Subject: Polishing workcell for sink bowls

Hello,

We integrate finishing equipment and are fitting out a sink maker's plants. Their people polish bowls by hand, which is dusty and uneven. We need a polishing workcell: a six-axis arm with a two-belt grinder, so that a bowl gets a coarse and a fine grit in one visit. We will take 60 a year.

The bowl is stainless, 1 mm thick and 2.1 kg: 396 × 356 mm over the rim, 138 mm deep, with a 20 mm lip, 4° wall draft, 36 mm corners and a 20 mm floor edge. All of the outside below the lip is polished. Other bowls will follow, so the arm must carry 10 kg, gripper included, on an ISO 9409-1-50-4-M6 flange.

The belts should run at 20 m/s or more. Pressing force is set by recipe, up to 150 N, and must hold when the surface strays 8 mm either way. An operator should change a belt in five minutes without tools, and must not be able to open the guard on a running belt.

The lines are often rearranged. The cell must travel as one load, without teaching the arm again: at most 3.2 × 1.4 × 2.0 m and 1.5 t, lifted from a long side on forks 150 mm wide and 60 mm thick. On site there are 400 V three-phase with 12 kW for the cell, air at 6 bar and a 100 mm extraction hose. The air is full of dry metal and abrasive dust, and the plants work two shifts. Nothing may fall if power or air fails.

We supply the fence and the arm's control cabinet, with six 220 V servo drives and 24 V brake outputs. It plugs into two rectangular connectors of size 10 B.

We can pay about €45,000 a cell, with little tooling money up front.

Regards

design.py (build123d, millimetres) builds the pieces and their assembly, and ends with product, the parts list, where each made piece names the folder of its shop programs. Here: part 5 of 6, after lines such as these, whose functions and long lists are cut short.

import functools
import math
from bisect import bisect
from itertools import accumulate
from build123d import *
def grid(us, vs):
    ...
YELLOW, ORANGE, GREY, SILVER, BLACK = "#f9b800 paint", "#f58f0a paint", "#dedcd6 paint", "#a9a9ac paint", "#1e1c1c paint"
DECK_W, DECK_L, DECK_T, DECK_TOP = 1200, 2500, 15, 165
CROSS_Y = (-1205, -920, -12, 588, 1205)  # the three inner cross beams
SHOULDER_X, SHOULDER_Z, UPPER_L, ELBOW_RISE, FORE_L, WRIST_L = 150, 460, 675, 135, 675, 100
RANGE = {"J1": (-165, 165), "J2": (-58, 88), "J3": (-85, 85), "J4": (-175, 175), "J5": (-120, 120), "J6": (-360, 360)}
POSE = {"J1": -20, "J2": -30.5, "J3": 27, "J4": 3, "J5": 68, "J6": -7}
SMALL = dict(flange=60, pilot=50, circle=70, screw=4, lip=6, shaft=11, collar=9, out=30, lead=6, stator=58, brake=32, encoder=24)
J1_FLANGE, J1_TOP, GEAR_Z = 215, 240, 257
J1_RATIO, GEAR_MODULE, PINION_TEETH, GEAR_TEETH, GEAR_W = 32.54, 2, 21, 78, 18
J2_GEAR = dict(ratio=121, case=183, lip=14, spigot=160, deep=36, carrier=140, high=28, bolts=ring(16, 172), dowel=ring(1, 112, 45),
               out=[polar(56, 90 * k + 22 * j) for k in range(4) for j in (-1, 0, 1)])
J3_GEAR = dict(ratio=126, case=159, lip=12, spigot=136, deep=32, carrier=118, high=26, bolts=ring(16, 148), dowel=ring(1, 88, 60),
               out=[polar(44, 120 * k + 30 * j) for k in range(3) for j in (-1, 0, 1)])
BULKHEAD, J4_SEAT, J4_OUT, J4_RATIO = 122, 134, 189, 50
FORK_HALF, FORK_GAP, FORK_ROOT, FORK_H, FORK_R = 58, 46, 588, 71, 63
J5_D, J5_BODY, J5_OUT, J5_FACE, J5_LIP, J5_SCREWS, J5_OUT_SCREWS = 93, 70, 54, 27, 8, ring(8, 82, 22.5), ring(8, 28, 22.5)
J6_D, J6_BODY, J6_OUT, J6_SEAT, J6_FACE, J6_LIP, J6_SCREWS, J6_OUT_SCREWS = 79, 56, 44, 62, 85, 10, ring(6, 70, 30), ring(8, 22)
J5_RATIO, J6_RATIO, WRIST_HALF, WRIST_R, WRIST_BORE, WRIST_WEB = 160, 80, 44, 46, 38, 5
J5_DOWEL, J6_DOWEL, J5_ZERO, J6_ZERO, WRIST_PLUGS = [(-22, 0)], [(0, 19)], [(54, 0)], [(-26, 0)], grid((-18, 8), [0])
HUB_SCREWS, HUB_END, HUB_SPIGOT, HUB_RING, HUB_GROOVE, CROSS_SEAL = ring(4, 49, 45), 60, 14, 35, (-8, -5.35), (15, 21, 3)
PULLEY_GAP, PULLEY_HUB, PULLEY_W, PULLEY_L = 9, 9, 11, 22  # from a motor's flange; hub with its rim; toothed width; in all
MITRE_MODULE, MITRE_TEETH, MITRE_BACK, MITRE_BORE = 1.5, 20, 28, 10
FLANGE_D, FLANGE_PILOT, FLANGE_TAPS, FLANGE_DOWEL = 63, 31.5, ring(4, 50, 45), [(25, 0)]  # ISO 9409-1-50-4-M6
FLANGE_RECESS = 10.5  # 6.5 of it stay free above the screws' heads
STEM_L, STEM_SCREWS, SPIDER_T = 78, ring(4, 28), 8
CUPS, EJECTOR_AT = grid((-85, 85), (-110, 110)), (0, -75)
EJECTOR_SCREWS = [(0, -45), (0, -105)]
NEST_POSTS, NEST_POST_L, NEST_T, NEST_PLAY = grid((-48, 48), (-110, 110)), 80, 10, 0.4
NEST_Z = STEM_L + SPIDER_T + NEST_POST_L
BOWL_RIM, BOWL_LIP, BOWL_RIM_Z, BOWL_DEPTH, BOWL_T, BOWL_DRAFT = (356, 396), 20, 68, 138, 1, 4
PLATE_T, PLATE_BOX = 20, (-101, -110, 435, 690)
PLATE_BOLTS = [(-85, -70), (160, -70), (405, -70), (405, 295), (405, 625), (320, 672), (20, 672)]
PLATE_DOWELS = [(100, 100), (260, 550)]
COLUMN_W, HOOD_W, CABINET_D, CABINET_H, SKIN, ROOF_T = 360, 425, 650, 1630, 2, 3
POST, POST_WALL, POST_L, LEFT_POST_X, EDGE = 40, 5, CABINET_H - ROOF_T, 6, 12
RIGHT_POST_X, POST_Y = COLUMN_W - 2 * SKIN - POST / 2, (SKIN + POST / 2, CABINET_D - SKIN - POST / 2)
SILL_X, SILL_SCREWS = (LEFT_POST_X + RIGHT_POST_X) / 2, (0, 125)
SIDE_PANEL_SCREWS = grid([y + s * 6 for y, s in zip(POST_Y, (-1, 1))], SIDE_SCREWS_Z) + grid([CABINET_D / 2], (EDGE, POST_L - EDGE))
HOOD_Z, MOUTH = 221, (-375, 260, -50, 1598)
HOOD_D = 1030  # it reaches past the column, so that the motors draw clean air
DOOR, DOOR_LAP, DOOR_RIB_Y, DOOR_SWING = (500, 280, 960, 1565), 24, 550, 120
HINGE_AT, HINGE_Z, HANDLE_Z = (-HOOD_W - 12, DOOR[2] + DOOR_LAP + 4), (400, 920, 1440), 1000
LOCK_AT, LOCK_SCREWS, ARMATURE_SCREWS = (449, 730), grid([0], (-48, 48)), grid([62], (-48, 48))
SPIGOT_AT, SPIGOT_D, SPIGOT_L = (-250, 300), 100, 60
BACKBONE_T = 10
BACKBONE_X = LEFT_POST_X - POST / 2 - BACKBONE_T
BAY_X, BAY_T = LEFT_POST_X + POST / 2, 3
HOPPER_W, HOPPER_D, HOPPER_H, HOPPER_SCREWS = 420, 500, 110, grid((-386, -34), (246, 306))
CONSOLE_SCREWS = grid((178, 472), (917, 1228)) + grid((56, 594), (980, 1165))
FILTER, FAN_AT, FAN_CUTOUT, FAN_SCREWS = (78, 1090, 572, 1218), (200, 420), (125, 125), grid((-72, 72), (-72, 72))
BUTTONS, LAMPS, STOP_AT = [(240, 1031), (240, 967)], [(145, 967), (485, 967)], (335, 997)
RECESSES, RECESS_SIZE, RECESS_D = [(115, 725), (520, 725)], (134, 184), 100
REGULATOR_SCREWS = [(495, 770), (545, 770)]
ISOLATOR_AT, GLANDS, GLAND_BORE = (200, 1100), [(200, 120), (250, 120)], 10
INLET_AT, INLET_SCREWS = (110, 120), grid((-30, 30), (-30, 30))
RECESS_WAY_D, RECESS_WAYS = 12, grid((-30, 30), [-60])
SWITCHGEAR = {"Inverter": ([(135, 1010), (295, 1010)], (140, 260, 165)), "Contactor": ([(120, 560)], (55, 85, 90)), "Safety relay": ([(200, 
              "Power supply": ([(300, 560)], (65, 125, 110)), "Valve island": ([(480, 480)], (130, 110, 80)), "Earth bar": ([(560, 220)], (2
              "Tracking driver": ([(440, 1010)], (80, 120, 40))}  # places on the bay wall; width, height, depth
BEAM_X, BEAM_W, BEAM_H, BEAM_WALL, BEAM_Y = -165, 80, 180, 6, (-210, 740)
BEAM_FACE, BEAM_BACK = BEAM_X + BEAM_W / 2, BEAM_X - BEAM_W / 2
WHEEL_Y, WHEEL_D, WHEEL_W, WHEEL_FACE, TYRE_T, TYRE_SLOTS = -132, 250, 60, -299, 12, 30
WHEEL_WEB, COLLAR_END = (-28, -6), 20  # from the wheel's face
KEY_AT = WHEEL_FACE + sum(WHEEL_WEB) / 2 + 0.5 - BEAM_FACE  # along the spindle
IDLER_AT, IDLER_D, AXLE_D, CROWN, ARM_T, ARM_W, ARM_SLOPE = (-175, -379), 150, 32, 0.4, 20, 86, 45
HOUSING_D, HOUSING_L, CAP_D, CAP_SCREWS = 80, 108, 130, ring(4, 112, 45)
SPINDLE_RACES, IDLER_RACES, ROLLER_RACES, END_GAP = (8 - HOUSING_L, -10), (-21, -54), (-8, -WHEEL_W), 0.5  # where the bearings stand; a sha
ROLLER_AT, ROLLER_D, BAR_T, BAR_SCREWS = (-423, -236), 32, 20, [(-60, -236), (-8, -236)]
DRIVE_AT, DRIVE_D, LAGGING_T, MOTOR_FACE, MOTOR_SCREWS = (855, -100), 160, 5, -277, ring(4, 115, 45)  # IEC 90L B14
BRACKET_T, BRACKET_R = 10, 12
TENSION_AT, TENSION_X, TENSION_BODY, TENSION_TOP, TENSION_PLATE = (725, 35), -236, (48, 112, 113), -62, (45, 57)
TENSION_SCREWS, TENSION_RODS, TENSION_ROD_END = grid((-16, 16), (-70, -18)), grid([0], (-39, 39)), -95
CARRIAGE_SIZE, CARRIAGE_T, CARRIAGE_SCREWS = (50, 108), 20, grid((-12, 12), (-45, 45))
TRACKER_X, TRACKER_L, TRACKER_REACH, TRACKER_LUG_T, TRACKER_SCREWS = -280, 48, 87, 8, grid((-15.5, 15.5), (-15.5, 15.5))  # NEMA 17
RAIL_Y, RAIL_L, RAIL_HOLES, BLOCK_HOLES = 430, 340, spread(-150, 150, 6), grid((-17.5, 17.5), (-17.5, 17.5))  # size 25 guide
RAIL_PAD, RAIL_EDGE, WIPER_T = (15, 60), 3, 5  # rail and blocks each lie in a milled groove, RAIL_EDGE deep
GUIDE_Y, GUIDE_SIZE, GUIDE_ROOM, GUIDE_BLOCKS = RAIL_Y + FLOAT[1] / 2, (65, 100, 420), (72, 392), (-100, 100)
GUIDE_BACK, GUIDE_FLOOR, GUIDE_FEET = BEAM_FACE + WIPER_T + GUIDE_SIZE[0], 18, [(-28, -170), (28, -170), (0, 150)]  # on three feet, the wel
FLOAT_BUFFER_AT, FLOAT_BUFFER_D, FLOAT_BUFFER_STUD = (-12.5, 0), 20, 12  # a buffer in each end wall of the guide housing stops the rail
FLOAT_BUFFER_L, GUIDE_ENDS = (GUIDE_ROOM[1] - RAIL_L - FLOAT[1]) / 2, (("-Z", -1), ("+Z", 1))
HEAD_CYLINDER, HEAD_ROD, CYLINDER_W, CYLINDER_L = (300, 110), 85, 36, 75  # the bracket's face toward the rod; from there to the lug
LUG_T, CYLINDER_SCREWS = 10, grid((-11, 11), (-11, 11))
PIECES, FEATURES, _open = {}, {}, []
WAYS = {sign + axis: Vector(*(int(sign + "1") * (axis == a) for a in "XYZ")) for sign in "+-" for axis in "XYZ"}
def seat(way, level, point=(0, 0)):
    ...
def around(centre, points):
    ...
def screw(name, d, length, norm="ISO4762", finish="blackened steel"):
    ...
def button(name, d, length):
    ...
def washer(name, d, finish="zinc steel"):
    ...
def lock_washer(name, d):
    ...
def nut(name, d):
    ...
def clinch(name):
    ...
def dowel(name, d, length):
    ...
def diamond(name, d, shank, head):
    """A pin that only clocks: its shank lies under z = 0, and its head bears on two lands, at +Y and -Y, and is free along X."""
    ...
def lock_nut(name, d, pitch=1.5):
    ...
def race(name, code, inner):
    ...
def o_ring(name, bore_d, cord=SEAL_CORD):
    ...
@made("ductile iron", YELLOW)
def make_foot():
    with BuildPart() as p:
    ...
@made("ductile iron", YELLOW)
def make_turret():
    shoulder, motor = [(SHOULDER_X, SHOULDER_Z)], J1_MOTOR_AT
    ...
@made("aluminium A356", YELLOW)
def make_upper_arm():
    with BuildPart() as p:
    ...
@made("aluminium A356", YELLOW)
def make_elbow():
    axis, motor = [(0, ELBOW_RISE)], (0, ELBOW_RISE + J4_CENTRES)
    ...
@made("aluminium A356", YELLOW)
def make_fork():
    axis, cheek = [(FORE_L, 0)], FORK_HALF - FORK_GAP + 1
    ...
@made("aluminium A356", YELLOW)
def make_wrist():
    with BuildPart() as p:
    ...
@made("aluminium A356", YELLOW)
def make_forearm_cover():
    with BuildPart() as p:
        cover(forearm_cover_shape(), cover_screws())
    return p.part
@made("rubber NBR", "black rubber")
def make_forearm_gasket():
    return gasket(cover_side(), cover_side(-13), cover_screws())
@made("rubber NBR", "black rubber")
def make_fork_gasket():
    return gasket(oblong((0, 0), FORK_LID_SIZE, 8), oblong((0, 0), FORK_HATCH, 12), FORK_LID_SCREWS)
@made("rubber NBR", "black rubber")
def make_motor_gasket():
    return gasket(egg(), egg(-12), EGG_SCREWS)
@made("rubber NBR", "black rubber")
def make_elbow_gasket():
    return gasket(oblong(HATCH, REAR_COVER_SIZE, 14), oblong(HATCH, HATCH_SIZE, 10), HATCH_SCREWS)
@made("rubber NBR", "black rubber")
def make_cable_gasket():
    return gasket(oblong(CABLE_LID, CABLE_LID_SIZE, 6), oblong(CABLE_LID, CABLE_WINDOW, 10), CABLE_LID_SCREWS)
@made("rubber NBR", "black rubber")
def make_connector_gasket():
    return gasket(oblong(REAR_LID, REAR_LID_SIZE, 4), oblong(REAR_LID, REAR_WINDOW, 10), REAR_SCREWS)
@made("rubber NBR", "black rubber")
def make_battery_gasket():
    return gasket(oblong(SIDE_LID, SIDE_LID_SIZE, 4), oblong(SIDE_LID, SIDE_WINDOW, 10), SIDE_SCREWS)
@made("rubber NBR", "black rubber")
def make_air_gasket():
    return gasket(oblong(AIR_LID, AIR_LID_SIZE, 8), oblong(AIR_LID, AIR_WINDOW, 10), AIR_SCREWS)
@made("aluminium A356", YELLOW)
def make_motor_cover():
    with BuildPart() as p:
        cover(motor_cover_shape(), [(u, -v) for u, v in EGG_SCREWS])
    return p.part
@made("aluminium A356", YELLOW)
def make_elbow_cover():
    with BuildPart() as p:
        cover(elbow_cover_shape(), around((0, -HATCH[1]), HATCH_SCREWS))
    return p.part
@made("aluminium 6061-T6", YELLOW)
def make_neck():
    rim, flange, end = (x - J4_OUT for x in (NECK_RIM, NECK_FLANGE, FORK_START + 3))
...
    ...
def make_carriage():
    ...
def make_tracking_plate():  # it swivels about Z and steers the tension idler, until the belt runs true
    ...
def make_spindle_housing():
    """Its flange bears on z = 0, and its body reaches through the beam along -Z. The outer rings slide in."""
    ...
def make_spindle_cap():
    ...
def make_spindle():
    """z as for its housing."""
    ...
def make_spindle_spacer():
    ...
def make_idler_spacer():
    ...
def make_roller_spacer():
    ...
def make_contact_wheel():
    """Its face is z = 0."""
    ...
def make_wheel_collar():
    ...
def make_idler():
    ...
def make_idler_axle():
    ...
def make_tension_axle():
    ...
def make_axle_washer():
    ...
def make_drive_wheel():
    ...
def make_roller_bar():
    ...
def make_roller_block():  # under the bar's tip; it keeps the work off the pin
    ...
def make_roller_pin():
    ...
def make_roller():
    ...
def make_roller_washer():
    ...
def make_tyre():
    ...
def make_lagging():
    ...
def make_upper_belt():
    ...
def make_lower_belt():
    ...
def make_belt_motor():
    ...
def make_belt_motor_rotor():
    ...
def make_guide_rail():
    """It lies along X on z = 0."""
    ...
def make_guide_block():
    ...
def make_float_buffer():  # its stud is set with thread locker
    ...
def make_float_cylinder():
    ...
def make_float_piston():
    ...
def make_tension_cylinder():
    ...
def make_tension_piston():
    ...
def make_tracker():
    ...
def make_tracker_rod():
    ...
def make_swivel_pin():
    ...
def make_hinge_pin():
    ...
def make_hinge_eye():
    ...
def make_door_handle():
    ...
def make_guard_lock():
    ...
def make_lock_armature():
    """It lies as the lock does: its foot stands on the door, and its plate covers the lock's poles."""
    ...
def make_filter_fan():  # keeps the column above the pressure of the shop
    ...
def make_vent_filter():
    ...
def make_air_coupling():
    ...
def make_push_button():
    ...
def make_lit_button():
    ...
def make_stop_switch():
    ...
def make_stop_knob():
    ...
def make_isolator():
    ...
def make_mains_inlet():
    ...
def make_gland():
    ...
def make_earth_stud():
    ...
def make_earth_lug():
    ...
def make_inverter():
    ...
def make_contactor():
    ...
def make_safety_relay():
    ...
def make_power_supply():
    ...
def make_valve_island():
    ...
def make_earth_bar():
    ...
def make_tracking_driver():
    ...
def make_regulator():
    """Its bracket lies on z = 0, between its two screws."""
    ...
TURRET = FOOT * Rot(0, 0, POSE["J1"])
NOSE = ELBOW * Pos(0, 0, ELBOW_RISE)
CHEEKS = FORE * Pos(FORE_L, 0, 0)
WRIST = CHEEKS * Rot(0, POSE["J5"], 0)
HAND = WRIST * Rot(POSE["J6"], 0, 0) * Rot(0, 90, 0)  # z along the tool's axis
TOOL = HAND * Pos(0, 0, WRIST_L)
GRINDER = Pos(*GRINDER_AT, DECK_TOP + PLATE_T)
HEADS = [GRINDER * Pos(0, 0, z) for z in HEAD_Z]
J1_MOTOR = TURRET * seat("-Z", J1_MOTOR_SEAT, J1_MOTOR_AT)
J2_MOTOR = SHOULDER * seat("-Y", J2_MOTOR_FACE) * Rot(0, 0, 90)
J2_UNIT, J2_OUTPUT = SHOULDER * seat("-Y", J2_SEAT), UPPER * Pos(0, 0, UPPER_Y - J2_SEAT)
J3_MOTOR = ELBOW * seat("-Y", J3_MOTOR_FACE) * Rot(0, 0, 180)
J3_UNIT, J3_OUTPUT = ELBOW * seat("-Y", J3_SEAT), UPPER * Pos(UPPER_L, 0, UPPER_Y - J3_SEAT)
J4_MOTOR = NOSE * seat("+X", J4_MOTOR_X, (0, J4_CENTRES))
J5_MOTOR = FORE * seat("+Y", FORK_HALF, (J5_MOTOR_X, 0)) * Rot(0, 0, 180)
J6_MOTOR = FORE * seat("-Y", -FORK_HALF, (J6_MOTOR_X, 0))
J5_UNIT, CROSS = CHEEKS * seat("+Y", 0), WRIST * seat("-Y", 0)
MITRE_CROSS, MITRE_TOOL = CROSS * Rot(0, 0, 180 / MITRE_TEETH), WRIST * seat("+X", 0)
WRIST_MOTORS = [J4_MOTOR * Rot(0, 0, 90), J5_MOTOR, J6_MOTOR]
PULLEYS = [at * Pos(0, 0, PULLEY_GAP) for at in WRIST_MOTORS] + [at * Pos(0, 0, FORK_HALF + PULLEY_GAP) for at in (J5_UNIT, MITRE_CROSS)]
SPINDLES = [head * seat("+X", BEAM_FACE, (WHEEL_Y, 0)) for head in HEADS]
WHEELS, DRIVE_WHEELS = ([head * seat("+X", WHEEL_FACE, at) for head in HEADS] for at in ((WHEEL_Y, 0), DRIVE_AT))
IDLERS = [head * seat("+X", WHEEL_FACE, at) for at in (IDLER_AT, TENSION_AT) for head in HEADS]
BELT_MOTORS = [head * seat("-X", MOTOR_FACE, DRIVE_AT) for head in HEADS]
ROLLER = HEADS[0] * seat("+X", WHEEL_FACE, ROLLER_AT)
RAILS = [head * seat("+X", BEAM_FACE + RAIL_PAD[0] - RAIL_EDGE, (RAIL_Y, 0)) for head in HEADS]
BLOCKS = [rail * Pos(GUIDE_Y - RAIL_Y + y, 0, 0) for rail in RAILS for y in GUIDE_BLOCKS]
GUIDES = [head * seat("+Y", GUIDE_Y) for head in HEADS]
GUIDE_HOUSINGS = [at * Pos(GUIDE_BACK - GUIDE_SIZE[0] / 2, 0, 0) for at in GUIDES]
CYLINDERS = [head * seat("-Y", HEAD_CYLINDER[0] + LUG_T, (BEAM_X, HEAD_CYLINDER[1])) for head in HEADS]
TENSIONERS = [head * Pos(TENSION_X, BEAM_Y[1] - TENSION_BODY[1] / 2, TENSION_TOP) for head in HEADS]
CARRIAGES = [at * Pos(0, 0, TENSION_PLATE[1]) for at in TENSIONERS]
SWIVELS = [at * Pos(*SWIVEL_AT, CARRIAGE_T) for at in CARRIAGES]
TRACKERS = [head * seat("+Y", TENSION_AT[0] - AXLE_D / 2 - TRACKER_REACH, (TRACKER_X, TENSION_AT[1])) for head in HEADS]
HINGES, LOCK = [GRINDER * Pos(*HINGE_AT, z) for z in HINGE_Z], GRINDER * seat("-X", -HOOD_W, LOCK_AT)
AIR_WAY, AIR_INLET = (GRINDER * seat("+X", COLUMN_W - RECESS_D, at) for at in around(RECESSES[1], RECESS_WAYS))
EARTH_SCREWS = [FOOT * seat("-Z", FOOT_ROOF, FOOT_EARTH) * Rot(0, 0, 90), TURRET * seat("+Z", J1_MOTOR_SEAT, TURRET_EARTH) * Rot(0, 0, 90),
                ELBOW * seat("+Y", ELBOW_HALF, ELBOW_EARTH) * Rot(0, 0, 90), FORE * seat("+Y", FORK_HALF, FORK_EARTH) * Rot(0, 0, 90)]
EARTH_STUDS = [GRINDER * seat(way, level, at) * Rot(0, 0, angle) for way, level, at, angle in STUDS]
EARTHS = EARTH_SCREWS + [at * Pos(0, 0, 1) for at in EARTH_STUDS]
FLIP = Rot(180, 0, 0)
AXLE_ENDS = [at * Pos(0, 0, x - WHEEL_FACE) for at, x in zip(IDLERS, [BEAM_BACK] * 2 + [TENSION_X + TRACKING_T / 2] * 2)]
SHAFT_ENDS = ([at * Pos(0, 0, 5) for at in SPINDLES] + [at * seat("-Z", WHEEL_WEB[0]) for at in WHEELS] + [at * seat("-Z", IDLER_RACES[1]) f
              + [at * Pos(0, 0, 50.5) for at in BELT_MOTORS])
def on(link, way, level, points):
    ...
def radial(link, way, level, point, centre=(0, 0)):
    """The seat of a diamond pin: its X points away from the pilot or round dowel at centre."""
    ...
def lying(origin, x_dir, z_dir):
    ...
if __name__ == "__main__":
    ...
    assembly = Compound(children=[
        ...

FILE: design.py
        WRIST * seat("+Y", 0) * make_j5_flexspline(),  # J5 flexspline-1
        J5_UNIT * make_j5_wave_generator(),  # J5 wave generator-1
        J5_UNIT * Pos(0, 0, FORK_HALF - 1) * o_ring("J5 seal", J5_BODY),  # J5 seal-1
        *[at * screw("J5 bolt", 5, 16) for at in on(J5_UNIT, "+Z", FORK_HALF + J5_LIP, J5_SCREWS)],  # J5 bolt
        *[at * screw("J5 output screw", 5, 12) for at in on(WRIST, "-Y", J5_FACE - WRIST_WEB, J5_OUT_SCREWS)],  # J5 output screw
        radial(WRIST, "+Y", J5_FACE, *J5_DOWEL) * diamond("J5 dowel", 4, 7, 5),  # J5 dowel-1
        CROSS * Pos(0, 0, WRIST_HALF) * make_wrist_hub(),  # Wrist hub-1
        *[at * screw("Hub screw", 4, 25) for at in on(CROSS, "+Z", HUB_END, HUB_SCREWS)],  # Hub screw
        CROSS * Pos(0, 0, WRIST_HALF + sum(HUB_GROOVE) / 2) * o_ring("Hub ring", HUB_RING),  # Hub ring-1
        CROSS * Pos(0, 0, HUB_END + 1) * make_cross_seal(),  # Cross seal-1
        CROSS * Pos(0, 0, FORK_HALF - 10) * race("Cheek bearing inner", "6812", True),  # Cheek bearing inner-1
        CROSS * Pos(0, 0, FORK_HALF - 10) * race("Cheek bearing outer", "6812", False),  # Cheek bearing outer-1
        *[CROSS * Pos(0, 0, z) * race("Cross bearing inner", "6801", True) for z in (WRIST_HALF - HUB_SPIGOT, HUB_END - 5)],  # Cross bearing inner
        *[CROSS * Pos(0, 0, z) * race("Cross bearing outer", "6801", False) for z in (WRIST_HALF - HUB_SPIGOT, HUB_END - 5)],  # Cross bearing outer
        MITRE_CROSS * make_cross_shaft(),  # Cross shaft-1
        MITRE_CROSS * Pos(0, 0, WRIST_HALF - HUB_SPIGOT + 5) * make_cross_sleeve(),  # Cross sleeve-1
        MITRE_CROSS * Pos(0, 0, HUB_END) * make_cross_spacer(),  # Cross spacer-1
        MITRE_CROSS * seat("+X", SMALL["shaft"] / 2 - 2.5, (0, FORK_HALF + PULLEY_GAP + PULLEY_L - 12)) * make_cross_key(),  # Cross key-1
        *[at * make_mitre_gear() for at in (MITRE_CROSS, MITRE_TOOL)],  # Mitre gear
        *[at * seat("+X", MITRE_BORE / 2 + 5.5, (0, 23)) * screw("Mitre set screw", 4, 6, "ISO4026") for at in (MITRE_CROSS, MITRE_TOOL)],  # Mitre set screw
        MITRE_TOOL * make_j6_circular_spline(),  # J6 circular spline-1
        HAND * make_j6_flexspline(),  # J6 flexspline-1
        MITRE_TOOL * make_j6_wave_generator(),  # J6 wave generator-1
        MITRE_TOOL * Pos(0, 0, J6_SEAT - 1) * o_ring("J6 seal", J6_BODY),  # J6 seal-1
        *[at * screw("J6 screw", 4, 18, finish=YELLOW) for at in on(WRIST, "+X", J6_SEAT + J6_LIP, J6_SCREWS)],  # J6 screw
        HAND * Pos(0, 0, J6_FACE) * make_tool_flange(),  # Tool flange-1
        *[at * screw("Flange screw", 4, 12) for at in on(HAND, "+Z", WRIST_L - FLANGE_RECESS, J6_OUT_SCREWS)],  # Flange screw
        radial(HAND, "-Z", J6_FACE, *J6_DOWEL) * diamond("J6 dowel", 3, 6, 4),  # J6 dowel-1
        # Gripper
        TOOL * Pos(*FLANGE_DOWEL[0], -7) * dowel("Flange dowel", 6, 14),  # Flange dowel-1
        TOOL * make_gripper_stem(),  # Gripper stem-1
        *[at * screw("Stem bolt", 6, 14) for at in on(TOOL, "+Z", 8, FLANGE_TAPS)],  # Stem bolt
        TOOL * Pos(0, 0, STEM_L) * make_gripper_plate(),  # Gripper plate-1
        *[at * screw("Gripper screw", 5, 20) for at in on(TOOL, "+Z", STEM_L + SPIDER_T, STEM_SCREWS)],  # Gripper screw
        *[at * make_vacuum_cup() for at in on(TOOL, "+Z", STEM_L + SPIDER_T, CUPS)],  # Vacuum cup
        *[at * nut("Cup nut", 12) for at in on(TOOL, "-Z", STEM_L, CUPS)],  # Cup nut
        TOOL * Pos(*EJECTOR_AT, STEM_L) * Rot(0, 180, 0) * make_ejector(),  # Ejector-1
        *[at * screw("Ejector screw", 4, 35) for at in on(TOOL, "-Z", STEM_L - 26, EJECTOR_SCREWS)],  # Ejector screw
        *[at * make_nest_post() for at in on(TOOL, "+Z", STEM_L + SPIDER_T, NEST_POSTS)],  # Nest post
        TOOL * Pos(0, 0, NEST_Z) * make_bowl_nest(),  # Bowl nest-1
        *[at * make_nest_washer() for at in on(TOOL, "+Z", NEST_Z + NEST_T, NEST_POSTS)],  # Nest washer
        *[at * screw("Nest screw", 6, 20) for at in on(TOOL, "-Z", STEM_L, NEST_POSTS) + on(TOOL, "+Z", NEST_Z + NEST_T + 1.6, NEST_POSTS)],  # Nest screw
        TOOL * Pos(0, 0, BOWL_RIM_Z) * make_bowl(),  # Bowl-1
        # Grinder: frame and skin
        GRINDER * Pos(0, 0, -PLATE_T) * make_foot_plate(),  # Foot plate-1
        *[at * washer("Plate washer", 12) for at in on(GRINDER, "+Z", 0, PLATE_BOLTS)],  # Plate washer
        *[at * screw("Plate bolt", 12, 35) for at in on(GRINDER, "+Z", 2.5, PLATE_BOLTS)],  # Plate bolt
        GRINDER * seat("+Z", 1 - PLATE_T - DECK_T, PLATE_DOWELS[1]) * dowel("Plate dowel", 10, 30),  # Plate dowel-1
        radial(GRINDER, "+Z", -PLATE_T, *PLATE_DOWELS) * diamond("Plate diamond pin", 10, DECK_T - 1, 16),  # Plate diamond pin-1
        *[GRINDER * at * make_left_post() for at in (Pos(LEFT_POST_X, POST_Y[0], 0), Pos(LEFT_POST_X, POST_Y[1], POST_L) * FLIP)],  # Left post
        *[GRINDER * at * make_right_post() for at in (Pos(RIGHT_POST_X, POST_Y[0], 0), Pos(RIGHT_POST_X, POST_Y[1], POST_L) * FLIP)],  # Right post
        *[GRINDER * seat(way, CABINET_D / 2, (x, z)) * make_side_rail() for way, z in (("-Y", POST / 2), ("+Y", POST_L - POST / 2)) for x in (LEFT_POST_X, RIGHT_POST_X + SKIN)],  # Side rail
        *[GRINDER * lying((SILL_X, y, POST / 2), (0, -s, 0), (s, 0, 0)) * make_sill() for y, s in zip(POST_Y, (1, -1))],  # Sill
        GRINDER * Pos(BACKBONE_X, 0, 0) * make_backbone(),  # Backbone-1
        GRINDER * make_hood(),  # Hood-1
        GRINDER * Pos(0, 0, HOOD_Z) * make_hood_floor(),  # Hood floor-1
        GRINDER * seat("+Y", HOOD_D, SPIGOT_AT) * make_spigot(),  # Spigot-1
        GRINDER * Pos(0, 0, POST_L) * make_roof(),  # Roof-1
        GRINDER * Pos(-HOOD_W - SKIN, 0, 0) * make_door(),  # Door-1
        GRINDER * Pos(10 - HOOD_W, DOOR_RIB_Y, 0) * make_door_rib(),  # Door rib-1
        GRINDER * seat("-X", -HOOD_W - SKIN, (DOOR_RIB_Y, HANDLE_Z)) * make_door_handle(),  # Door handle-1
        *[at * make_hinge_pin() for at in HINGES],  # Hinge pin
        *[at * make_hinge_eye() for at in HINGES],  # Hinge eye
        LOCK * make_guard_lock(),  # Guard lock-1
        *[at * button("Lock screw", 5, 8) for at in on(LOCK, "+Z", 3, LOCK_SCREWS)],  # Lock screw
        LOCK * make_lock_armature(),  # Lock armature-1
        *[at * button("Door screw", 5, 8) for at in on(LOCK, "+Z", SKIN + 3, ARMATURE_SCREWS)],  # Door screw
        *[at * clinch("Door nut") for at in on(LOCK, "-Z", 0, ARMATURE_SCREWS)],  # Door nut
        *[GRINDER * Pos(-HOPPER_W / 2, 0, HOOD_Z + HOPPER_H / 2) * Rot(0, a, 0) * make_hopper_rim() for a in (0, 180)],  # Hopper rim
        GRINDER * make_funnel(),  # Funnel-1
        *[at * screw("Hopper screw", 5, 8) for at in on(GRINDER, "-Y", -SKIN, HOPPER_SCREWS)],  # Hopper screw
        GRINDER * seat("-Y", SKIN) * make_front_panel(),  # Front panel-1
        GRINDER * seat("+Y", CABINET_D - SKIN, (0, POST_L)) * make_rear_panel(),  # Rear panel-1
        *[at * button("Face screw", 5, 8) for at in on(GRINDER, "-Y", 0, face_screws(1)) + on(GRINDER, "+Y", CABINET_D, face_screws(-1))],  # Face screw
        GRINDER * Pos(COLUMN_W - SKIN, 0, 0) * make_side_panel(),  # Side panel-1
        *[at * button("Side screw", 5, 10) for at in on(GRINDER, "+X", COLUMN_W, SIDE_PANEL_SCREWS)],  # Side screw
        *[at * make_recess() for at in on(GRINDER, "+X", COLUMN_W - SKIN - RECESS_D, RECESSES)],  # Recess
        GRINDER * seat("+X", COLUMN_W - RECESS_D, (RECESSES[1][0], REGULATOR_SCREWS[0][1])) * make_regulator(),  # Regulator-1
        *[at * screw("Regulator screw", 5, 8) for at in on(GRINDER, "+X", COLUMN_W - RECESS_D + 3, REGULATOR_SCREWS)],  # Regulator screw
        GRINDER * Pos(COLUMN_W, 0, 0) * make_console(),  # Console-1
        *[at * button("Console screw", 5, 8) for at in on(GRINDER, "+X", COLUMN_W + SKIN, CONSOLE_SCREWS)],  # Console screw
        GRINDER * seat("+X", COLUMN_W) * make_vent_filter(),  # Vent filter-1

        *[at * make_push_button() for at in on(GRINDER, "+X", COLUMN_W + SKIN, BUTTONS)],  # Push button
        *[at * make_lit_button() for at in on(GRINDER, "+X", COLUMN_W + SKIN, LAMPS)],  # Lit button
        GRINDER * seat("+X", COLUMN_W + SKIN, STOP_AT) * make_stop_switch(),  # Stop switch-1
        GRINDER * seat("+X", COLUMN_W + SKIN, STOP_AT) * make_stop_knob(),  # Stop knob-1
        GRINDER * seat("+Y", CABINET_D, ISOLATOR_AT) * make_isolator(),  # Isolator-1
        *[at * make_gland() for at in on(GRINDER, "+Y", CABINET_D, GLANDS)],  # Gland
        *[at * lock_nut("Button nut", 22, 1) for at in on(GRINDER, "-X", COLUMN_W, BUTTONS + LAMPS + [STOP_AT])],  # Button nut
        GRINDER * seat("-Y", CABINET_D - SKIN, ISOLATOR_AT) * lock_nut("Isolator nut", 22, 1),  # Isolator nut-1
        *[at * lock_nut("Gland nut", 20) for at in on(GRINDER, "-Y", CABINET_D - SKIN, GLANDS)],  # Gland nut
        GRINDER * Pos(BAY_X, 0, 0) * make_bay_wall(),  # Bay wall-1
        *[at * screw("Bay screw", 5, 8) for at in on(GRINDER, "+X", BAY_X + BAY_T, bay_screws())],  # Bay screw
        *[at * make_inverter() for at in on(GRINDER, "+X", BAY_X + BAY_T, SWITCHGEAR["Inverter"][0])],  # Inverter
        GRINDER * seat("+X", BAY_X + BAY_T, *SWITCHGEAR["Contactor"][0]) * make_contactor(),  # Contactor-1
        GRINDER * seat("+X", BAY_X + BAY_T, *SWITCHGEAR["Safety relay"][0]) * make_safety_relay(),  # Safety relay-1
        GRINDER * seat("+X", BAY_X + BAY_T, *SWITCHGEAR["Power supply"][0]) * make_power_supply(),  # Power supply-1
        GRINDER * seat("+X", BAY_X + BAY_T, *SWITCHGEAR["Valve island"][0]) * make_valve_island(),  # Valve island-1
        GRINDER * seat("+X", BAY_X + BAY_T, *SWITCHGEAR["Earth bar"][0]) * make_earth_bar(),  # Earth bar-1
        GRINDER * seat("+X", BAY_X + BAY_T, *SWITCHGEAR["Tracking driver"][0]) * make_tracking_driver(),  # Tracking driver-1
        *[at * screw("Switchgear screw", 5, 8) for at in on(GRINDER, "+X", BAY_X + BAY_T + 3, switchgear_screws())],  # Switchgear screw
        *[at * clinch("Switchgear nut") for at in on(GRINDER, "-X", BAY_X, switchgear_screws())],  # Switchgear nut
        *[at * make_backbone_grommet() for at in on(GRINDER, "+X", BACKBONE_X + BACKBONE_T, entries())],  # Backbone grommet
        *[at * make_bay_grommet() for at in on(GRINDER, "+X", BAY_X + BAY_T, entries())],  # Bay grommet
        AIR_WAY * make_air_grommet(),  # Air grommet-1
        AIR_INLET * make_air_coupling(),  # Air coupling-1
        AIR_INLET * seat("-Z", -SKIN) * lock_nut("Coupling nut", RECESS_WAY_D),  # Coupling nut-1
        *[at * clinch("Hood nut") for at in on(LOCK, "-Z", -SKIN, LOCK_SCREWS) + on(GRINDER, "+Y", SKIN, HOPPER_SCREWS)],  # Hood nut
        *[at * clinch("Console nut") for at in on(GRINDER, "-X", COLUMN_W - SKIN, CONSOLE_SCREWS)],  # Console nut
        *[at * clinch("Regulator nut") for at in on(GRINDER, "-X", COLUMN_W - SKIN - RECESS_D, REGULATOR_SCREWS)],  # Regulator nut
        *[at * clinch("Inlet nut") for at in on(GRINDER, "-Y", CABINET_D - SKIN, around(INLET_AT, INLET_SCREWS))],  # Inlet nut
        GRINDER * seat("+Y", CABINET_D, INLET_AT) * make_mains_inlet(),  # Mains inlet-1
        *[at * screw("Inlet screw", 5, 10) for at in on(GRINDER, "+Y", CABINET_D + 6, around(INLET_AT, INLET_SCREWS))],  # Inlet screw
        *[at * clinch("Fan nut") for at in on(GRINDER, "-Y", CABINET_D - SKIN, around(FAN_AT, FAN_SCREWS))],  # Fan nut
        GRINDER * seat("+Y", CABINET_D, FAN_AT) * make_filter_fan(),  # Filter fan-1
        *[at * screw("Fan screw", 5, 10) for at in on(GRINDER, "+Y", CABINET_D + 6, around(FAN_AT, FAN_SCREWS))],  # Fan screw
        # Belt heads
        *[head * make_motor_bracket() for head in HEADS],  # Motor bracket
        *[at * make_belt_motor() for at in (motor * Rot(0, 0, 180) for motor in BELT_MOTORS)],  # Belt motor
        *[at * make_belt_motor_rotor() for at in BELT_MOTORS],  # Belt motor rotor
        *[at * screw("Belt motor bolt", 8, 22) for motor in BELT_MOTORS for at in on(motor, "+Z", BRACKET_T, MOTOR_SCREWS)],  # Belt motor bolt
        *[at * make_drive_wheel() for at in DRIVE_WHEELS],  # Drive wheel
        *[at * make_lagging() for at in DRIVE_WHEELS],  # Lagging
        *[at * make_cylinder_bracket() for at in CYLINDERS],  # Cylinder bracket
        *[at * make_float_cylinder() for at in CYLINDERS],  # Float cylinder
        *[at * make_float_piston() for at in CYLINDERS],  # Float piston
        *[at * washer("Cylinder washer", 5) for front_face in CYLINDERS for at in on(front_face, "+Z", LUG_T, CYLINDER_SCREWS)],  # Cylinder washer
        *[at * screw("Cylinder screw", 5, 20) for front_face in CYLINDERS for at in on(front_face, "+Z", LUG_T + 1, CYLINDER_SCREWS)],  # Cylinder screw
        *[at * Pos(0, 0, HEAD_ROD + 2 * LUG_T) * screw("Rod screw", 6, 20) for at in CYLINDERS],  # Rod screw
        *[head * seat("+Y", RAIL_Y, (BEAM_FACE + RAIL_PAD[0] / 2, 0)) * make_rail_pad() for head in HEADS],  # Rail pad
        *[at * make_guide_rail() for at in RAILS],  # Guide rail
        *[at * screw("Rail screw", 6, 22) for rail in RAILS for at in on(rail, "+Z", 13, grid(RAIL_HOLES, [0]))],  # Rail screw
        *[at * make_guide_block() for at in BLOCKS],  # Guide block
        *[at * screw("Block screw", 6, 20) for guide in BLOCKS for at in on(guide, "+Z", 40 + GUIDE_FLOOR - 6.5, BLOCK_HOLES)],  # Block screw
        *[at * make_guide_housing() for at in GUIDE_HOUSINGS],  # Guide housing
        *[at * seat(way, s * GUIDE_ROOM[1] / 2, FLOAT_BUFFER_AT) * FLIP * make_float_buffer() for at in GUIDE_HOUSINGS for way, s in GUIDE_ENDS],  # Float buffer
        *[at * seat("+X", BEAM_FACE) * make_guide_wiper() for at in GUIDES],  # Guide wiper
        *[at * make_guide_foot() for guide in GUIDES for at in on(guide, "+X", GUIDE_BACK, GUIDE_FEET)],  # Guide foot
        *[at * washer("Guide washer", 12) for guide in GUIDES for at in on(guide, "+X", BACKBONE_X + BACKBONE_T, GUIDE_FEET)],  # Guide washer
        *[at * screw("Guide bolt", 12, 60) for guide in GUIDES for at in on(guide, "+X", BACKBONE_X + BACKBONE_T + 2.5, GUIDE_FEET)],  # Guide bolt
        *[head * seat("+Y", 0, (BEAM_X, 0)) * make_beam() for head in HEADS],  # Beam
        *[head * seat("-Y", BEAM_Y[0], (BEAM_X, 0)) * make_beam_cap() for head in HEADS],  # Beam cap
        *[head * Pos(BEAM_X, HEAD_CYLINDER[0] - HEAD_ROD - LUG_T / 2, HEAD_CYLINDER[1]) * make_beam_lug() for head in HEADS],  # Beam lug
        *[head * Pos(BEAM_BACK - ARM_T, 0, 0) * make_idler_arm() for head in HEADS],  # Idler arm
        *[at * make_tension_cylinder() for at in TENSIONERS],  # Tension cylinder
        *[at * make_tension_piston() for at in TENSIONERS],  # Tension piston
        *[at * screw("Tensioner screw", 8, 22) for unit in TENSIONERS for at in on(unit, "+Y", TENSION_BODY[1] / 2 + BRACKET_T, TENSION_SCREWS)],  # Tensioner screw
        *[at * make_carriage() for at in CARRIAGES],  # Carriage
        *[at * screw("Carriage screw", 6, 22) for carriage in CARRIAGES for at in on(carriage, "+Z", CARRIAGE_T - 7, CARRIAGE_SCREWS)],  # Carriage screw
        *[at * make_carriage_lug() for at in TRACKERS],  # Carriage lug
        *[at * make_tracker() for at in TRACKERS],  # Tracker
        *[at * make_tracker_rod() for at in TRACKERS],  # Tracker rod
        *[at * screw("Tracker screw", 3, 12) for unit in TRACKERS for at in on(unit, "+Z", TRACKER_LUG_T, TRACKER_SCREWS)],  # Tracker screw
        *[at * make_spindle_housing() for at in SPINDLES],  # Spindle housing
        *[at * Pos(0, 0, 8) * make_spindle_cap() for at in SPINDLES],  # Spindle cap
        *[at * screw("Cap screw", 6, 20) for spindle in SPINDLES for at in on(spindle, "+Z", 13, CAP_SCREWS)],  # Cap screw
        *[at * make_spindle() for at in SPINDLES],  # Spindle
        *[at * Pos(0, 0, z) * race("Spindle bearing inner", "6205", True) for at in SPINDLES for z in SPINDLE_RACES],  # Spindle bearing inner
        *[at * Pos(0, 0, z) * race("Spindle bearing outer", "6205", False) for at in SPINDLES for z in SPINDLE_RACES],  # Spindle bearing outer
        *[at * Pos(0, 0, SPINDLE_RACES[1]) * FLIP * make_spindle_spacer() for at in SPINDLES],  # Spindle spacer
        *[at * Pos(0, 0, WHEEL_WEB[1]) * make_wheel_collar() for at in WHEELS],  # Wheel collar
        *[at * seat("+X", 8.5, (0, KEY_AT)) * make_wheel_key() for at in SPINDLES],  # Wheel key
        *[at * make_contact_wheel() for at in WHEELS],  # Contact wheel
        *[at * make_tyre() for at in WHEELS],  # Tyre
        *[at * make_idler_axle() for at in IDLERS[:2]],  # Idler axle
        *[at * make_tension_axle() for at in IDLERS[2:]],  # Tension axle
        *[at * make_idler() for at in IDLERS],  # Idler
        *[at * Pos(0, 0, z) * race("Idler bearing inner", "6205", True) for at in IDLERS for z in IDLER_RACES],  # Idler bearing inner
        *[at * Pos(0, 0, z) * race("Idler bearing outer", "6205", False) for at in IDLERS for z in IDLER_RACES],  # Idler bearing outer
        *[at * Pos(0, 0, IDLER_RACES[0]) * FLIP * make_idler_spacer() for at in IDLERS],  # Idler spacer
        *[at * make_axle_washer() for at in AXLE_ENDS[:2]],  # Axle washer
        *[at * Pos(0, 0, 6) * screw("Axle bolt", 12, 35) for at in AXLE_ENDS[:2]],  # Axle bolt
        *[at * make_tracking_plate() for at in SWIVELS],  # Tracking plate
        *[at * make_swivel_pin() for at in SWIVELS],  # Swivel pin
        *[at * washer("Tracking washer", 12) for at in AXLE_ENDS[2:]],  # Tracking washer
        *[at * Pos(0, 0, 2.5) * screw("Tracking bolt", 12, 30) for at in AXLE_ENDS[2:]],  # Tracking bolt
        *[at * make_shaft_washer() for at in SHAFT_ENDS],  # Shaft washer
        *[at * Pos(0, 0, 4) * lock_washer("End lock washer", 8) for at in SHAFT_ENDS],  # End lock washer
        *[at * Pos(0, 0, 6.5) * screw("End screw", 8, 22) for at in SHAFT_ENDS],  # End screw
        HEADS[0] * Pos(BEAM_BACK - ARM_T - BAR_T, 0, 0) * make_roller_bar(),  # Roller bar-1
        HEADS[0] * seat("-X", BEAM_BACK - ARM_T, (ROLLER_AT[0], ROLLER_AT[1] - 21.5)) * make_roller_block(),  # Roller block-1
        *[at * screw("Bar screw", 8, 35) for at in on(HEADS[0], "-X", BEAM_BACK - ARM_T - BAR_T, BAR_SCREWS) + on(HEADS[0], "+X", BEAM_BACK - ARM_T, [ROLLER_AT])],  # Bar screw
        ROLLER * make_roller_pin(),  # Roller pin-1
        ROLLER * make_roller(),  # Roller-1
        *[ROLLER * Pos(0, 0, z) * race("Roller bearing inner", "6001", True) for z in ROLLER_RACES],  # Roller bearing inner
        *[ROLLER * Pos(0, 0, z) * race("Roller bearing outer", "6001", False) for z in ROLLER_RACES],  # Roller bearing outer
        ROLLER * Pos(0, 0, ROLLER_RACES[0]) * FLIP * make_roller_spacer(),  # Roller spacer-1
        ROLLER * seat("-Z", -WHEEL_W) * make_roller_washer(),  # Roller washer-1
        ROLLER * seat("-Z", -WHEEL_W - 12) * screw("Roller screw", 6, 22),  # Roller screw-1
        WHEELS[0] * Pos(-WHEEL_Y, 0, -WHEEL_W / 2) * make_upper_belt(),  # Upper belt-1
        WHEELS[1] * Pos(-WHEEL_Y, 0, -WHEEL_W / 2) * make_lower_belt(),  # Lower belt-1
        # Earth points: four on the arm, seven on the grinder
        *[at * make_earth_stud() for at in EARTH_STUDS],  # Earth stud
        *[at * lock_washer("Earth lock washer", 5) for at in EARTHS],  # Earth lock washer
        *[at * Pos(0, 0, 0.6) * make_earth_lug() for at in EARTHS],  # Earth lug
        *[at * Pos(0, 0, 1.6) * screw("Earth screw", 5, 10, finish="zinc steel") for at in EARTH_SCREWS],  # Earth screw
        *[at * Pos(0, 0, 2.6) * nut("Earth nut", 5) for at in EARTH_STUDS],  # Earth nut
    ])

    PLACED, _count = {}, {}
    for copy in assembly.children:
        _count[copy.label] = _count.get(copy.label, 0) + 1
        PLACED[f"{copy.label}-{_count[copy.label]}"] = copy.location

    def of(*names):
        """Copies by name; a piece's name stands for all of its copies."""
        return [c for name in names for c in ([name] if name in PLACED else [f"{name}-{k + 1}" for k in range(_count[name])])]

    def share(k, parts, *names):
        """The k-th of so many equal shares of each piece's copies."""
        return [c for name in names for c in of(name)[k * _count[name] // parts:(k + 1) * _count[name] // parts]]

    def point(link, *xyz):
        return [round(v, 3) for v in (link * Pos(*xyz)).position]

    def along(link, way="+Z"):
        return [round(v, 6) for v in (link * Pos(WAYS[way] if isinstance(way, str) else Vector(way).normalized())).position - link.position]

    def put(copies, link=Location(), way="+Z", travel=40):
        return [{"put": copies if isinstance(copies, list) else [copies] if copies[0] == "@" else of(copies), "from": along(link, way), "travel": travel}]

    def slip(copies, travel=40, way="+Z"):
        """Copies that come along their own axis; those that come the same way share a step."""
        steps = {}
        for c in copies if isinstance(copies, list) else of(copies):
            steps.setdefault(tuple(along(PLACED[c], way)), []).append(c)
        return [{"put": batch, "from": list(direction), "travel": travel} for direction, batch in steps.items()]

    def screw_in(*names):
        return [step for name in names for copies in [name if isinstance(name, list) else of(name)]
                for step in slip(copies, int(PIECES[copies[0].rpartition("-")[0]]["bought"].rpartition("x")[2]) + 1)]

    def tuck(name, link, travel):
        """Copies on a circle about the link's Z that come in from the side, and then along their own axis."""
        outward = lambda c: Vector(along(link, (*tuple((link.inverse() * PLACED[c]).position)[:2], 0)))
        return [{"put": [c], "path": [list(Vector(along(PLACED[c])) * travel), list(outward(c) * 150)]} for c in of(name)]

    def first(copies):
        return [{"put": copies if isinstance(copies, list) else of(copies)}]

    def group(name, *steps):
        return [{"group": name, "steps": sum(steps, [])}]

    def wind(belt):
        return [{"put": of(belt), "in_place": "wound"}]

    def servo(size, k=0, parts=1):
        return share(k, parts, *(f"{size} {part}" for part in ("stator", "rotor", "brake", "encoder")))

    def fit_pulley(k):
        """Its rim is pressed on at the bench, before it goes onto its shaft."""
        return group(f"pulley {k}", first([f"Pulley-{k}"]), slip([f"Pulley rim-{k}"], 5)) + put(f"@pulley {k}", PULLEYS[k - 1], travel=25) + screw_in([f"Pulley set screw-{k}"])

    def wrist_motor(k, plate, *more):
        return group(f"J{k + 4} motor", first([plate]), put(servo("Small", k, 3), WRIST_MOTORS[k], "-Z"), screw_in(share(k, 3, "Small motor screw")), fit_pulley(k + 1), *more)

    def bearing(name, k):
        return [f"{name} inner-{k}", f"{name} outer-{k}"]

    def hinge(name, parent, child, link, way="+Z"):
        limits = {"range": [end - POSE[name] for end in RANGE[name]]} if name in RANGE else {}
        return {"name": name, "type": "hinge", "on": parent, "moves": child, "at": point(link, 0, 0, 0), "axis": along(link, way), **limits}

    def earth(k):
        """An earth point: those of the arm's links have a screw, those of the grinder a welded stud and a nut."""
        parts, stud = [f"Earth lock washer-{k + 1}", f"Earth lug-{k + 1}"], k + 1 - len(EARTH_SCREWS)
        return parts + [f"Earth screw-{k + 1}"] if stud < 1 else [f"Earth stud-{stud}", *parts, f"Earth nut-{stud}"]

    def fit_earth(k):
        return [step for c in earth(k) for step in slip([c], 18)]

    MEDIUM_CASE, SMALL_CASE = ("Medium stator", "Medium brake", "Medium encoder", "Medium motor seal"), ("Small stator", "Small brake", "Small encoder", "Small motor screw")
    bodies = {
        "base": ["Deck-1"],
        "turret": of("Turret", "J1 reducer case", "J1 case bolt", "J1 seal", "Tube seal", "Grease plug", "Large stator", "Large brake", "Large encoder", "Large motor seal", "Large motor bolt", "J1 motor bolt",
                     "J1 dog", "Dog screw", "Conduit clamp", "Clamp screw", "J2 buffer", "Buffer screw", "J2 reducer case", "J2 seal", "J2 case bolt",
                     "Ring buffer-1", "Ring screw-1", "Zero tab", "Zero tab screw", "Tube clip") + share(0, 2, *MEDIUM_CASE) + earth(1),
        "upper arm": of("Upper arm", "J2 reducer carrier", "J2 output bolt", "J3 reducer carrier", "J3 output bolt", "J2 output washer", "J3 output washer", "Output dowel",
                        "Conduit holder", "Holder screw", "Cable tie-1"),
        "elbow": of("Elbow", "J3 reducer case", "J3 seal", "J3 case bolt", "J3 grease plug", "J3 motor bolt", "J3 stop pin", "J4 plate washer", "Motor cover", "Motor cover screw", "Elbow cover",
                    "Elbow cover screw", "Cable lid", "Cable lid screw", "Conduit fitting", "Conduit nut", "Tube bracket", "Bracket screw", "J3 stop", "J3 stop screw", "J4 circular spline", "J4 bolt",
                    "J4 motor plate", "J4 plate screw", "J4 belt", "Motor gasket", "Elbow gasket", "Cable gasket", "Boss screw", "J3 stop dowel", "J3 stop diamond pin", "Horn buffer",
                    "Ring buffer-2", "Ring screw-2", "Cable tie-2") + share(1, 2, *MEDIUM_CASE) + share(0, 3, *SMALL_CASE) + earth(2),
        "forearm": of("Fork", "Neck", "Neck bolt", "Fork bolt", "J4 flexspline", "Wrist motor plate", "Motor plate screw", "J5 belt", "J6 belt", "Forearm gasket", "Forearm cover", "Forearm cover screw",
                      "J4 dowel", "J4 liner", "Liner screw", "Harness grip", "Neck flange", "Neck flange screw", "Neck dowel", "Fork gasket", "Fork lid", "Fork lid screw",
                      "J5 circular spline", "J5 seal", "J5 bolt", "Cheek bearing outer") + share(1, 3, *SMALL_CASE) + share(2, 3, *SMALL_CASE) + earth(3),
        "wrist": of("Wrist", "J5 flexspline", "J5 output screw", "Wrist hub", "Hub screw", "Cheek bearing inner", "Cross bearing outer", "J6 circular spline", "J6 seal", "J6 screw",
                    "J5 dowel", "Hub ring", "Cross seal", "Wrist plug"),
        # The bowl is the workpiece. The nest locates it and vacuum holds it, with 550 N at 0.7 bar below the air; here it is one body with the tool
        "tool": of("Tool flange", "J6 flexspline", "Flange screw", "Flange dowel", "Gripper stem", "Stem bolt", "Gripper plate", "Gripper screw", "Vacuum cup", "Cup nut", "Ejector", "Ejector screw",
                   "J6 dowel", "Nest post", "Bowl nest", "Nest washer", "Nest screw", "Bowl"),
        "J1 input": of("J1 reducer input", "J1 gear", "Gear screw"),
        "J1 rotor": of("Medium rotor-1", "J1 pinion", "Pinion washer", "Pinion lock washer", "Pinion screw"),
        "J2 rotor": of("Large rotor", "J2 reducer input", "Draw bolt-1"),
        "J3 rotor": of("Medium rotor-2", "J3 reducer input", "Draw bolt-2"),
        "J4 input": of("J4 wave generator", "J4 pulley", "J4 pulley rim", "J4 set screw"),
        **{f"J{k + 4} rotor": [f"Small rotor-{k + 1}"] + share(k, 5, "Pulley", "Pulley rim", "Pulley set screw") for k in range(3)},
        "J5 input": of("J5 wave generator") + share(3, 5, "Pulley", "Pulley rim", "Pulley set screw"),
        "cross shaft": of("Cross shaft", "Cross sleeve", "Cross spacer", "Cross key", "Cross bearing inner", "Mitre gear-1", "Mitre set screw-1") + share(4, 5, "Pulley", "Pulley rim", "Pulley set screw"),
        "J6 input": of("J6 wave generator", "Mitre gear-2", "Mitre set screw-2"),
    }
    # The controller keeps the ranges. Buffered hard stops lie OVERRUN beyond them at both ends of J1, J2 and J3.
    joints = [
        hinge("J1", "base", "turret", TURRET * Pos(0, 0, J1_FLANGE)), hinge("J2", "turret", "upper arm", J2_UNIT, "-Z"), hinge("J3", "upper arm", "elbow", J3_UNIT, "-Z"),
        hinge("J4", "elbow", "forearm", NOSE * Pos(J4_OUT - 15, 0, 0), "+X"), hinge("J5", "forearm", "wrist", CHEEKS, "+Y"), hinge("J6", "wrist", "tool", HAND * Pos(0, 0, J6_SEAT + J6_LIP)),
        hinge("J1 input", "turret", "J1 input", TURRET * Pos(0, 0, J1_TOP)), hinge("J1 rotor", "turret", "J1 rotor", J1_MOTOR, "-Z"),
        hinge("J2 rotor", "turret", "J2 rotor", J2_MOTOR, "-Z"), hinge("J3 rotor", "elbow", "J3 rotor", J3_MOTOR, "-Z"),
        hinge("J4 input", "elbow", "J4 input", NOSE * Pos(J4_SEAT, 0, 0), "+X"), hinge("J4 rotor", "elbow", "J4 rotor", J4_MOTOR),
        hinge("J5 input", "forearm", "J5 input", J5_UNIT * Pos(0, 0, FORK_HALF)), hinge("J5 rotor", "forearm", "J5 rotor", J5_MOTOR),
        hinge("J6 input", "wrist", "J6 input", MITRE_TOOL * Pos(0, 0, J6_SEAT - 15)), hinge("cross shaft", "wrist", "cross shaft", CROSS * Pos(0, 0, WRIST_HALF)), hinge("J6 rotor", "forearm", "J6 rotor", J6_MOTOR),
    ]
    couples = [
        {"follows": "J1 input", "drive": "J1", "ratio": J1_RATIO, "between": of("J1 reducer input", "J1 reducer carrier"), "unit": True},
        {"follows": "J1 rotor", "drive": "J1 input", "ratio": -GEAR_TEETH / PINION_TEETH, "between": of("J1 pinion", "J1 gear")},
        {"follows": "J2 rotor", "drive": "J2", "ratio": J2_GEAR["ratio"], "between": of("J2 reducer input", "J2 reducer carrier"), "unit": True},
        {"follows": "J3 rotor", "drive": "J3", "ratio": -J3_GEAR["ratio"], "between": of("J3 reducer input", "J3 reducer carrier"), "unit": True},
        {"follows": "J4 input", "drive": "J4", "ratio": -J4_RATIO, "between": of("J4 wave generator", "J4 flexspline"), "unit": True},
        {"follows": "J4 rotor", "drive": "J4 input", "between": of("Pulley-1", "J4 pulley"), "belt": "J4 belt-1"},
        {"follows": "J5 input", "drive": "J5", "ratio": -J5_RATIO, "between": of("J5 wave generator", "J5 flexspline"), "unit": True},
        {"follows": "J5 rotor", "drive": "J5 input", "between": of("Pulley-2", "Pulley-4"), "belt": "J5 belt-1"},
        {"follows": "J6 input", "drive": "J6", "ratio": -J6_RATIO, "between": of("J6 wave generator", "J6 flexspline"), "unit": True},
        {"follows": "cross shaft", "drive": "J6 input", "ratio": -1, "between": of("Mitre gear")},
        {"follows": "J6 rotor", "drive": "cross shaft", "between": of("Pulley-3", "Pulley-5"), "belt": "J6 belt-1"},
    ]
    # Rated and peak torques are the lesser of what the motor gives through its gearing (80% efficient, 70% in the wrist) and what the reducer bears.
    drives = [{"joint": f"J{k + 1}", "by": by, "rated": rated, "peak": peak, "speed": speed, "brake": True, **({"with": "J5"} if k == 5 else {})} for k, (by, rated, peak, speed) in enumerate((
        (servo("Medium", 0, 2)[:2], 300, 920, 148), (servo("Large")[:2], 600, 1500, 148), (servo("Medium", 1, 2)[:2], 320, 960, 142),
        (servo("Small", 0, 3)[:2], 36, 98, 225), (servo("Small", 1, 3)[:2], 60, 120, 225), (servo("Small", 2, 3)[:2], 22, 43, 225)))]

    # Seams are fillet welds by MIG; the earth studs are shot on by capacitor discharge.
    welds = [(f"Side web-{s + 1}", f"Side flange-{s + 1 + 2 * top}") for s in (0, 1) for top in (0, 1)] + [("Deck-1", c) for c in share(1, 2, "Side flange", "Cross flange")]
    welds += [(f"Cross web-{k + 1}", other) for k in range(len(CROSS_Y)) for other in (f"Cross flange-{k + 1}", f"Cross flange-{k + 1 + len(CROSS_Y)}", "Side web-1", "Side web-2")]
    welds += [(c, end) for c in of("Left post", "Right post") for end in ("Foot plate-1", "Roof-1")]
    welds += [(f"Side rail-{k + 1}", c) for k in range(4) for c in of("Right post" if k % 2 else "Left post")] + [(f"Sill-{k}", f"{side} post-{k}") for k in (1, 2) for side in ("Left", "Right")]
    welds += [("Hood-1", c) for c in of("Left post-1", "Backbone", "Roof", "Hood floor", "Spigot", "Hinge pin")]
    welds += [("Backbone-1", c) for c in of("Left post", "Roof", "Guide foot", "Cylinder bracket", "Hood floor")] + [("Door-1", c) for c in of("Door rib", "Door handle", "Hinge eye")]
    welds += [("Roller bar-1", "Roller block-1"), tuple(of("Hopper rim"))] + [("Funnel-1", c) for c in of("Hopper rim")] + [("Side panel-1", c) for c in of("Recess")]
    welds += [pair for name in ("Beam cap", "Beam lug", "Idler arm", "Rail pad", "Motor bracket") for pair in zip(of("Beam"), of(name))] + [*zip(of("Carriage"), of("Carriage lug"))]
    welds += zip(of("Foot plate", "Front panel", "Rear panel", "Side panel", "Console", "Hood floor", "Foot plate"), of("Earth stud"))
    # Only the ring that turns against its load is pressed; the other slides into place. The cheek bearing, which rocks, is pressed in by a pad that bears on both rings.
    presses = [*zip(of("Pulley", "J4 pulley"), of("Pulley rim", "J4 pulley rim")), ("Turret-1", "Tube seal-1"), ("Tool flange-1", "Flange dowel-1"), ("Fork-1", "Cheek bearing outer-1"), ("Wrist hub-1", "Cheek bearing inner-1")]
    presses += [("Wrist hub-1", "Cross seal-1"), ("Neck-1", "Harness grip-1"), ("Air fitting-2", "Air cock-1")] + [("Cross shaft-1", c) for c in of("Cross bearing inner")]
    deck_pins, stop_pins = of("Foot dowel", "Foot diamond pin", "Plate dowel", "Plate diamond pin"), of("J3 stop dowel", "J3 stop diamond pin")
    presses += [(f"{holder}-1", c) for holder, dowels in (
        ("Deck", deck_pins), ("J1 reducer carrier", of("J1 dowel")), ("J2 reducer carrier", of("Output dowel-1")), ("J3 reducer carrier", of("Output dowel-2")),
        ("Elbow", stop_pins), ("J4 flexspline", of("J4 dowel")), ("Neck", of("Neck dowel")), ("Wrist", of("J5 dowel")), ("Tool flange", of("J6 dowel"))) for c in dowels]
    presses += [(holder, f"{name} bearing {which}-{2 * k + j}") for name, which in (("Spindle", "inner"), ("Idler", "outer"), ("Roller", "outer")) for k, holder in enumerate(of(name)) for j in (1, 2)]
    presses += [("Hood-1", c) for c in of("Hood nut")] + [("Side panel-1", c) for c in of("Console nut")] + [("Recess-2", c) for c in of("Regulator nut")]
    presses += [("Rear panel-1", c) for c in of("Inlet nut", "Fan nut")] + [("Door-1", c) for c in of("Door nut")] + [("Bay wall-1", c) for c in of("Switchgear nut")] + [("Cable tube-1", "Tube bush-1")]
    snaps = [(wall, c) for wall, name in (("Backbone-1", "Backbone grommet"), ("Bay wall-1", "Bay grommet"), ("Recess-2", "Air grommet")) for c in of(name)]
    glues = [*zip(of("Contact wheel", "Drive wheel"), of("Tyre", "Lagging")), *zip(of("Guide housing"), of("Guide wiper")), ("Turret-1", "Tube clip-1")] + [("J1 stop-1", c) for c in of("J1 pad")]
    joins = [[*pair, kind] for kind, pairs in (("weld", welds), ("press", presses), ("snap", snaps), ("glue", glues), ("magnet", [("Console-1", "Vent filter-1")])) for pair in pairs]

    def shaft_end(k):
        return [f"Shaft washer-{k + 1}", f"End lock washer-{k + 1}", f"End screw-{k + 1}"]

    def close_end(k):
        return slip(shaft_end(k)[:1], 10) + slip(shaft_end(k)[1:2], 10) + screw_in(shaft_end(k)[2:])

    def idler(k, axle):
        """An idler with its bearings on its axle."""
        return group(f"idler {k + 1}", first([f"Idler-{k + 1}"]), put(bearing("Idler bearing", 2 * k + 1), way="+X", travel=25), put([f"Idler spacer-{k + 1}"], way="-X"),
                     put(bearing("Idler bearing", 2 * k + 2), way="-X", travel=25), put([axle], way="+X", travel=60), close_end(4 + k))

    def hang_idler(k, washer_copy, bolt):
        return put(f"@idler {k + 1}", way="-X", travel=20) + slip([washer_copy], 10) + screw_in([bolt])

    def guide(k):
        """Rail, blocks and housing go onto the beam at the bench."""
        return (put([f"Guide rail-{k + 1}"], way="+X", travel=20) + screw_in(share(k, 2, "Rail screw")) + [step for c in share(k, 2, "Guide block") for step in put([c], way="+Y", travel=RAIL_L)]
                + group(f"guide housing {k + 1}", first([f"Guide housing-{k + 1}"]), slip(share(k, 2, "Float buffer"), FLOAT_BUFFER_STUD + 1), put([f"Guide wiper-{k + 1}"], way="-X"))
                + put(f"@guide housing {k + 1}", way="+X", travel=50) + screw_in(share(k, 2, "Block screw")))

    def slide(name, parent, child, link, way, travel):
        return {"name": name, "type": "slide", "on": parent, "moves": child, "at": point(link, 0, 0, 0), "axis": along(link, way), "range": list(travel)}

    def on_axle(k, axle):
        return [axle] + shaft_end(4 + k) + share(k, 4, "Idler bearing inner", "Idler spacer")

    stops = [{"joint": "door", "at": 0, "between": ["Door-1", "Hood-1"]}, {"joint": "door", "at": DOOR_SWING, "between": ["Hinge eye-1", "Hinge pin-1"]}]
    followers, belt_steps = [], []
    head_steps = group("roller", first("Roller"), put(bearing("Roller bearing", 1), way="+X", travel=10), put("Roller spacer", way="-X", travel=55), put(bearing("Roller bearing", 2), way="-X", travel=10),
                       put("Roller pin", way="+X", travel=65), slip("Roller washer"), screw_in("Roller screw")) + group("roller bar", first("Roller bar"), put("Roller block", way="-Z"))
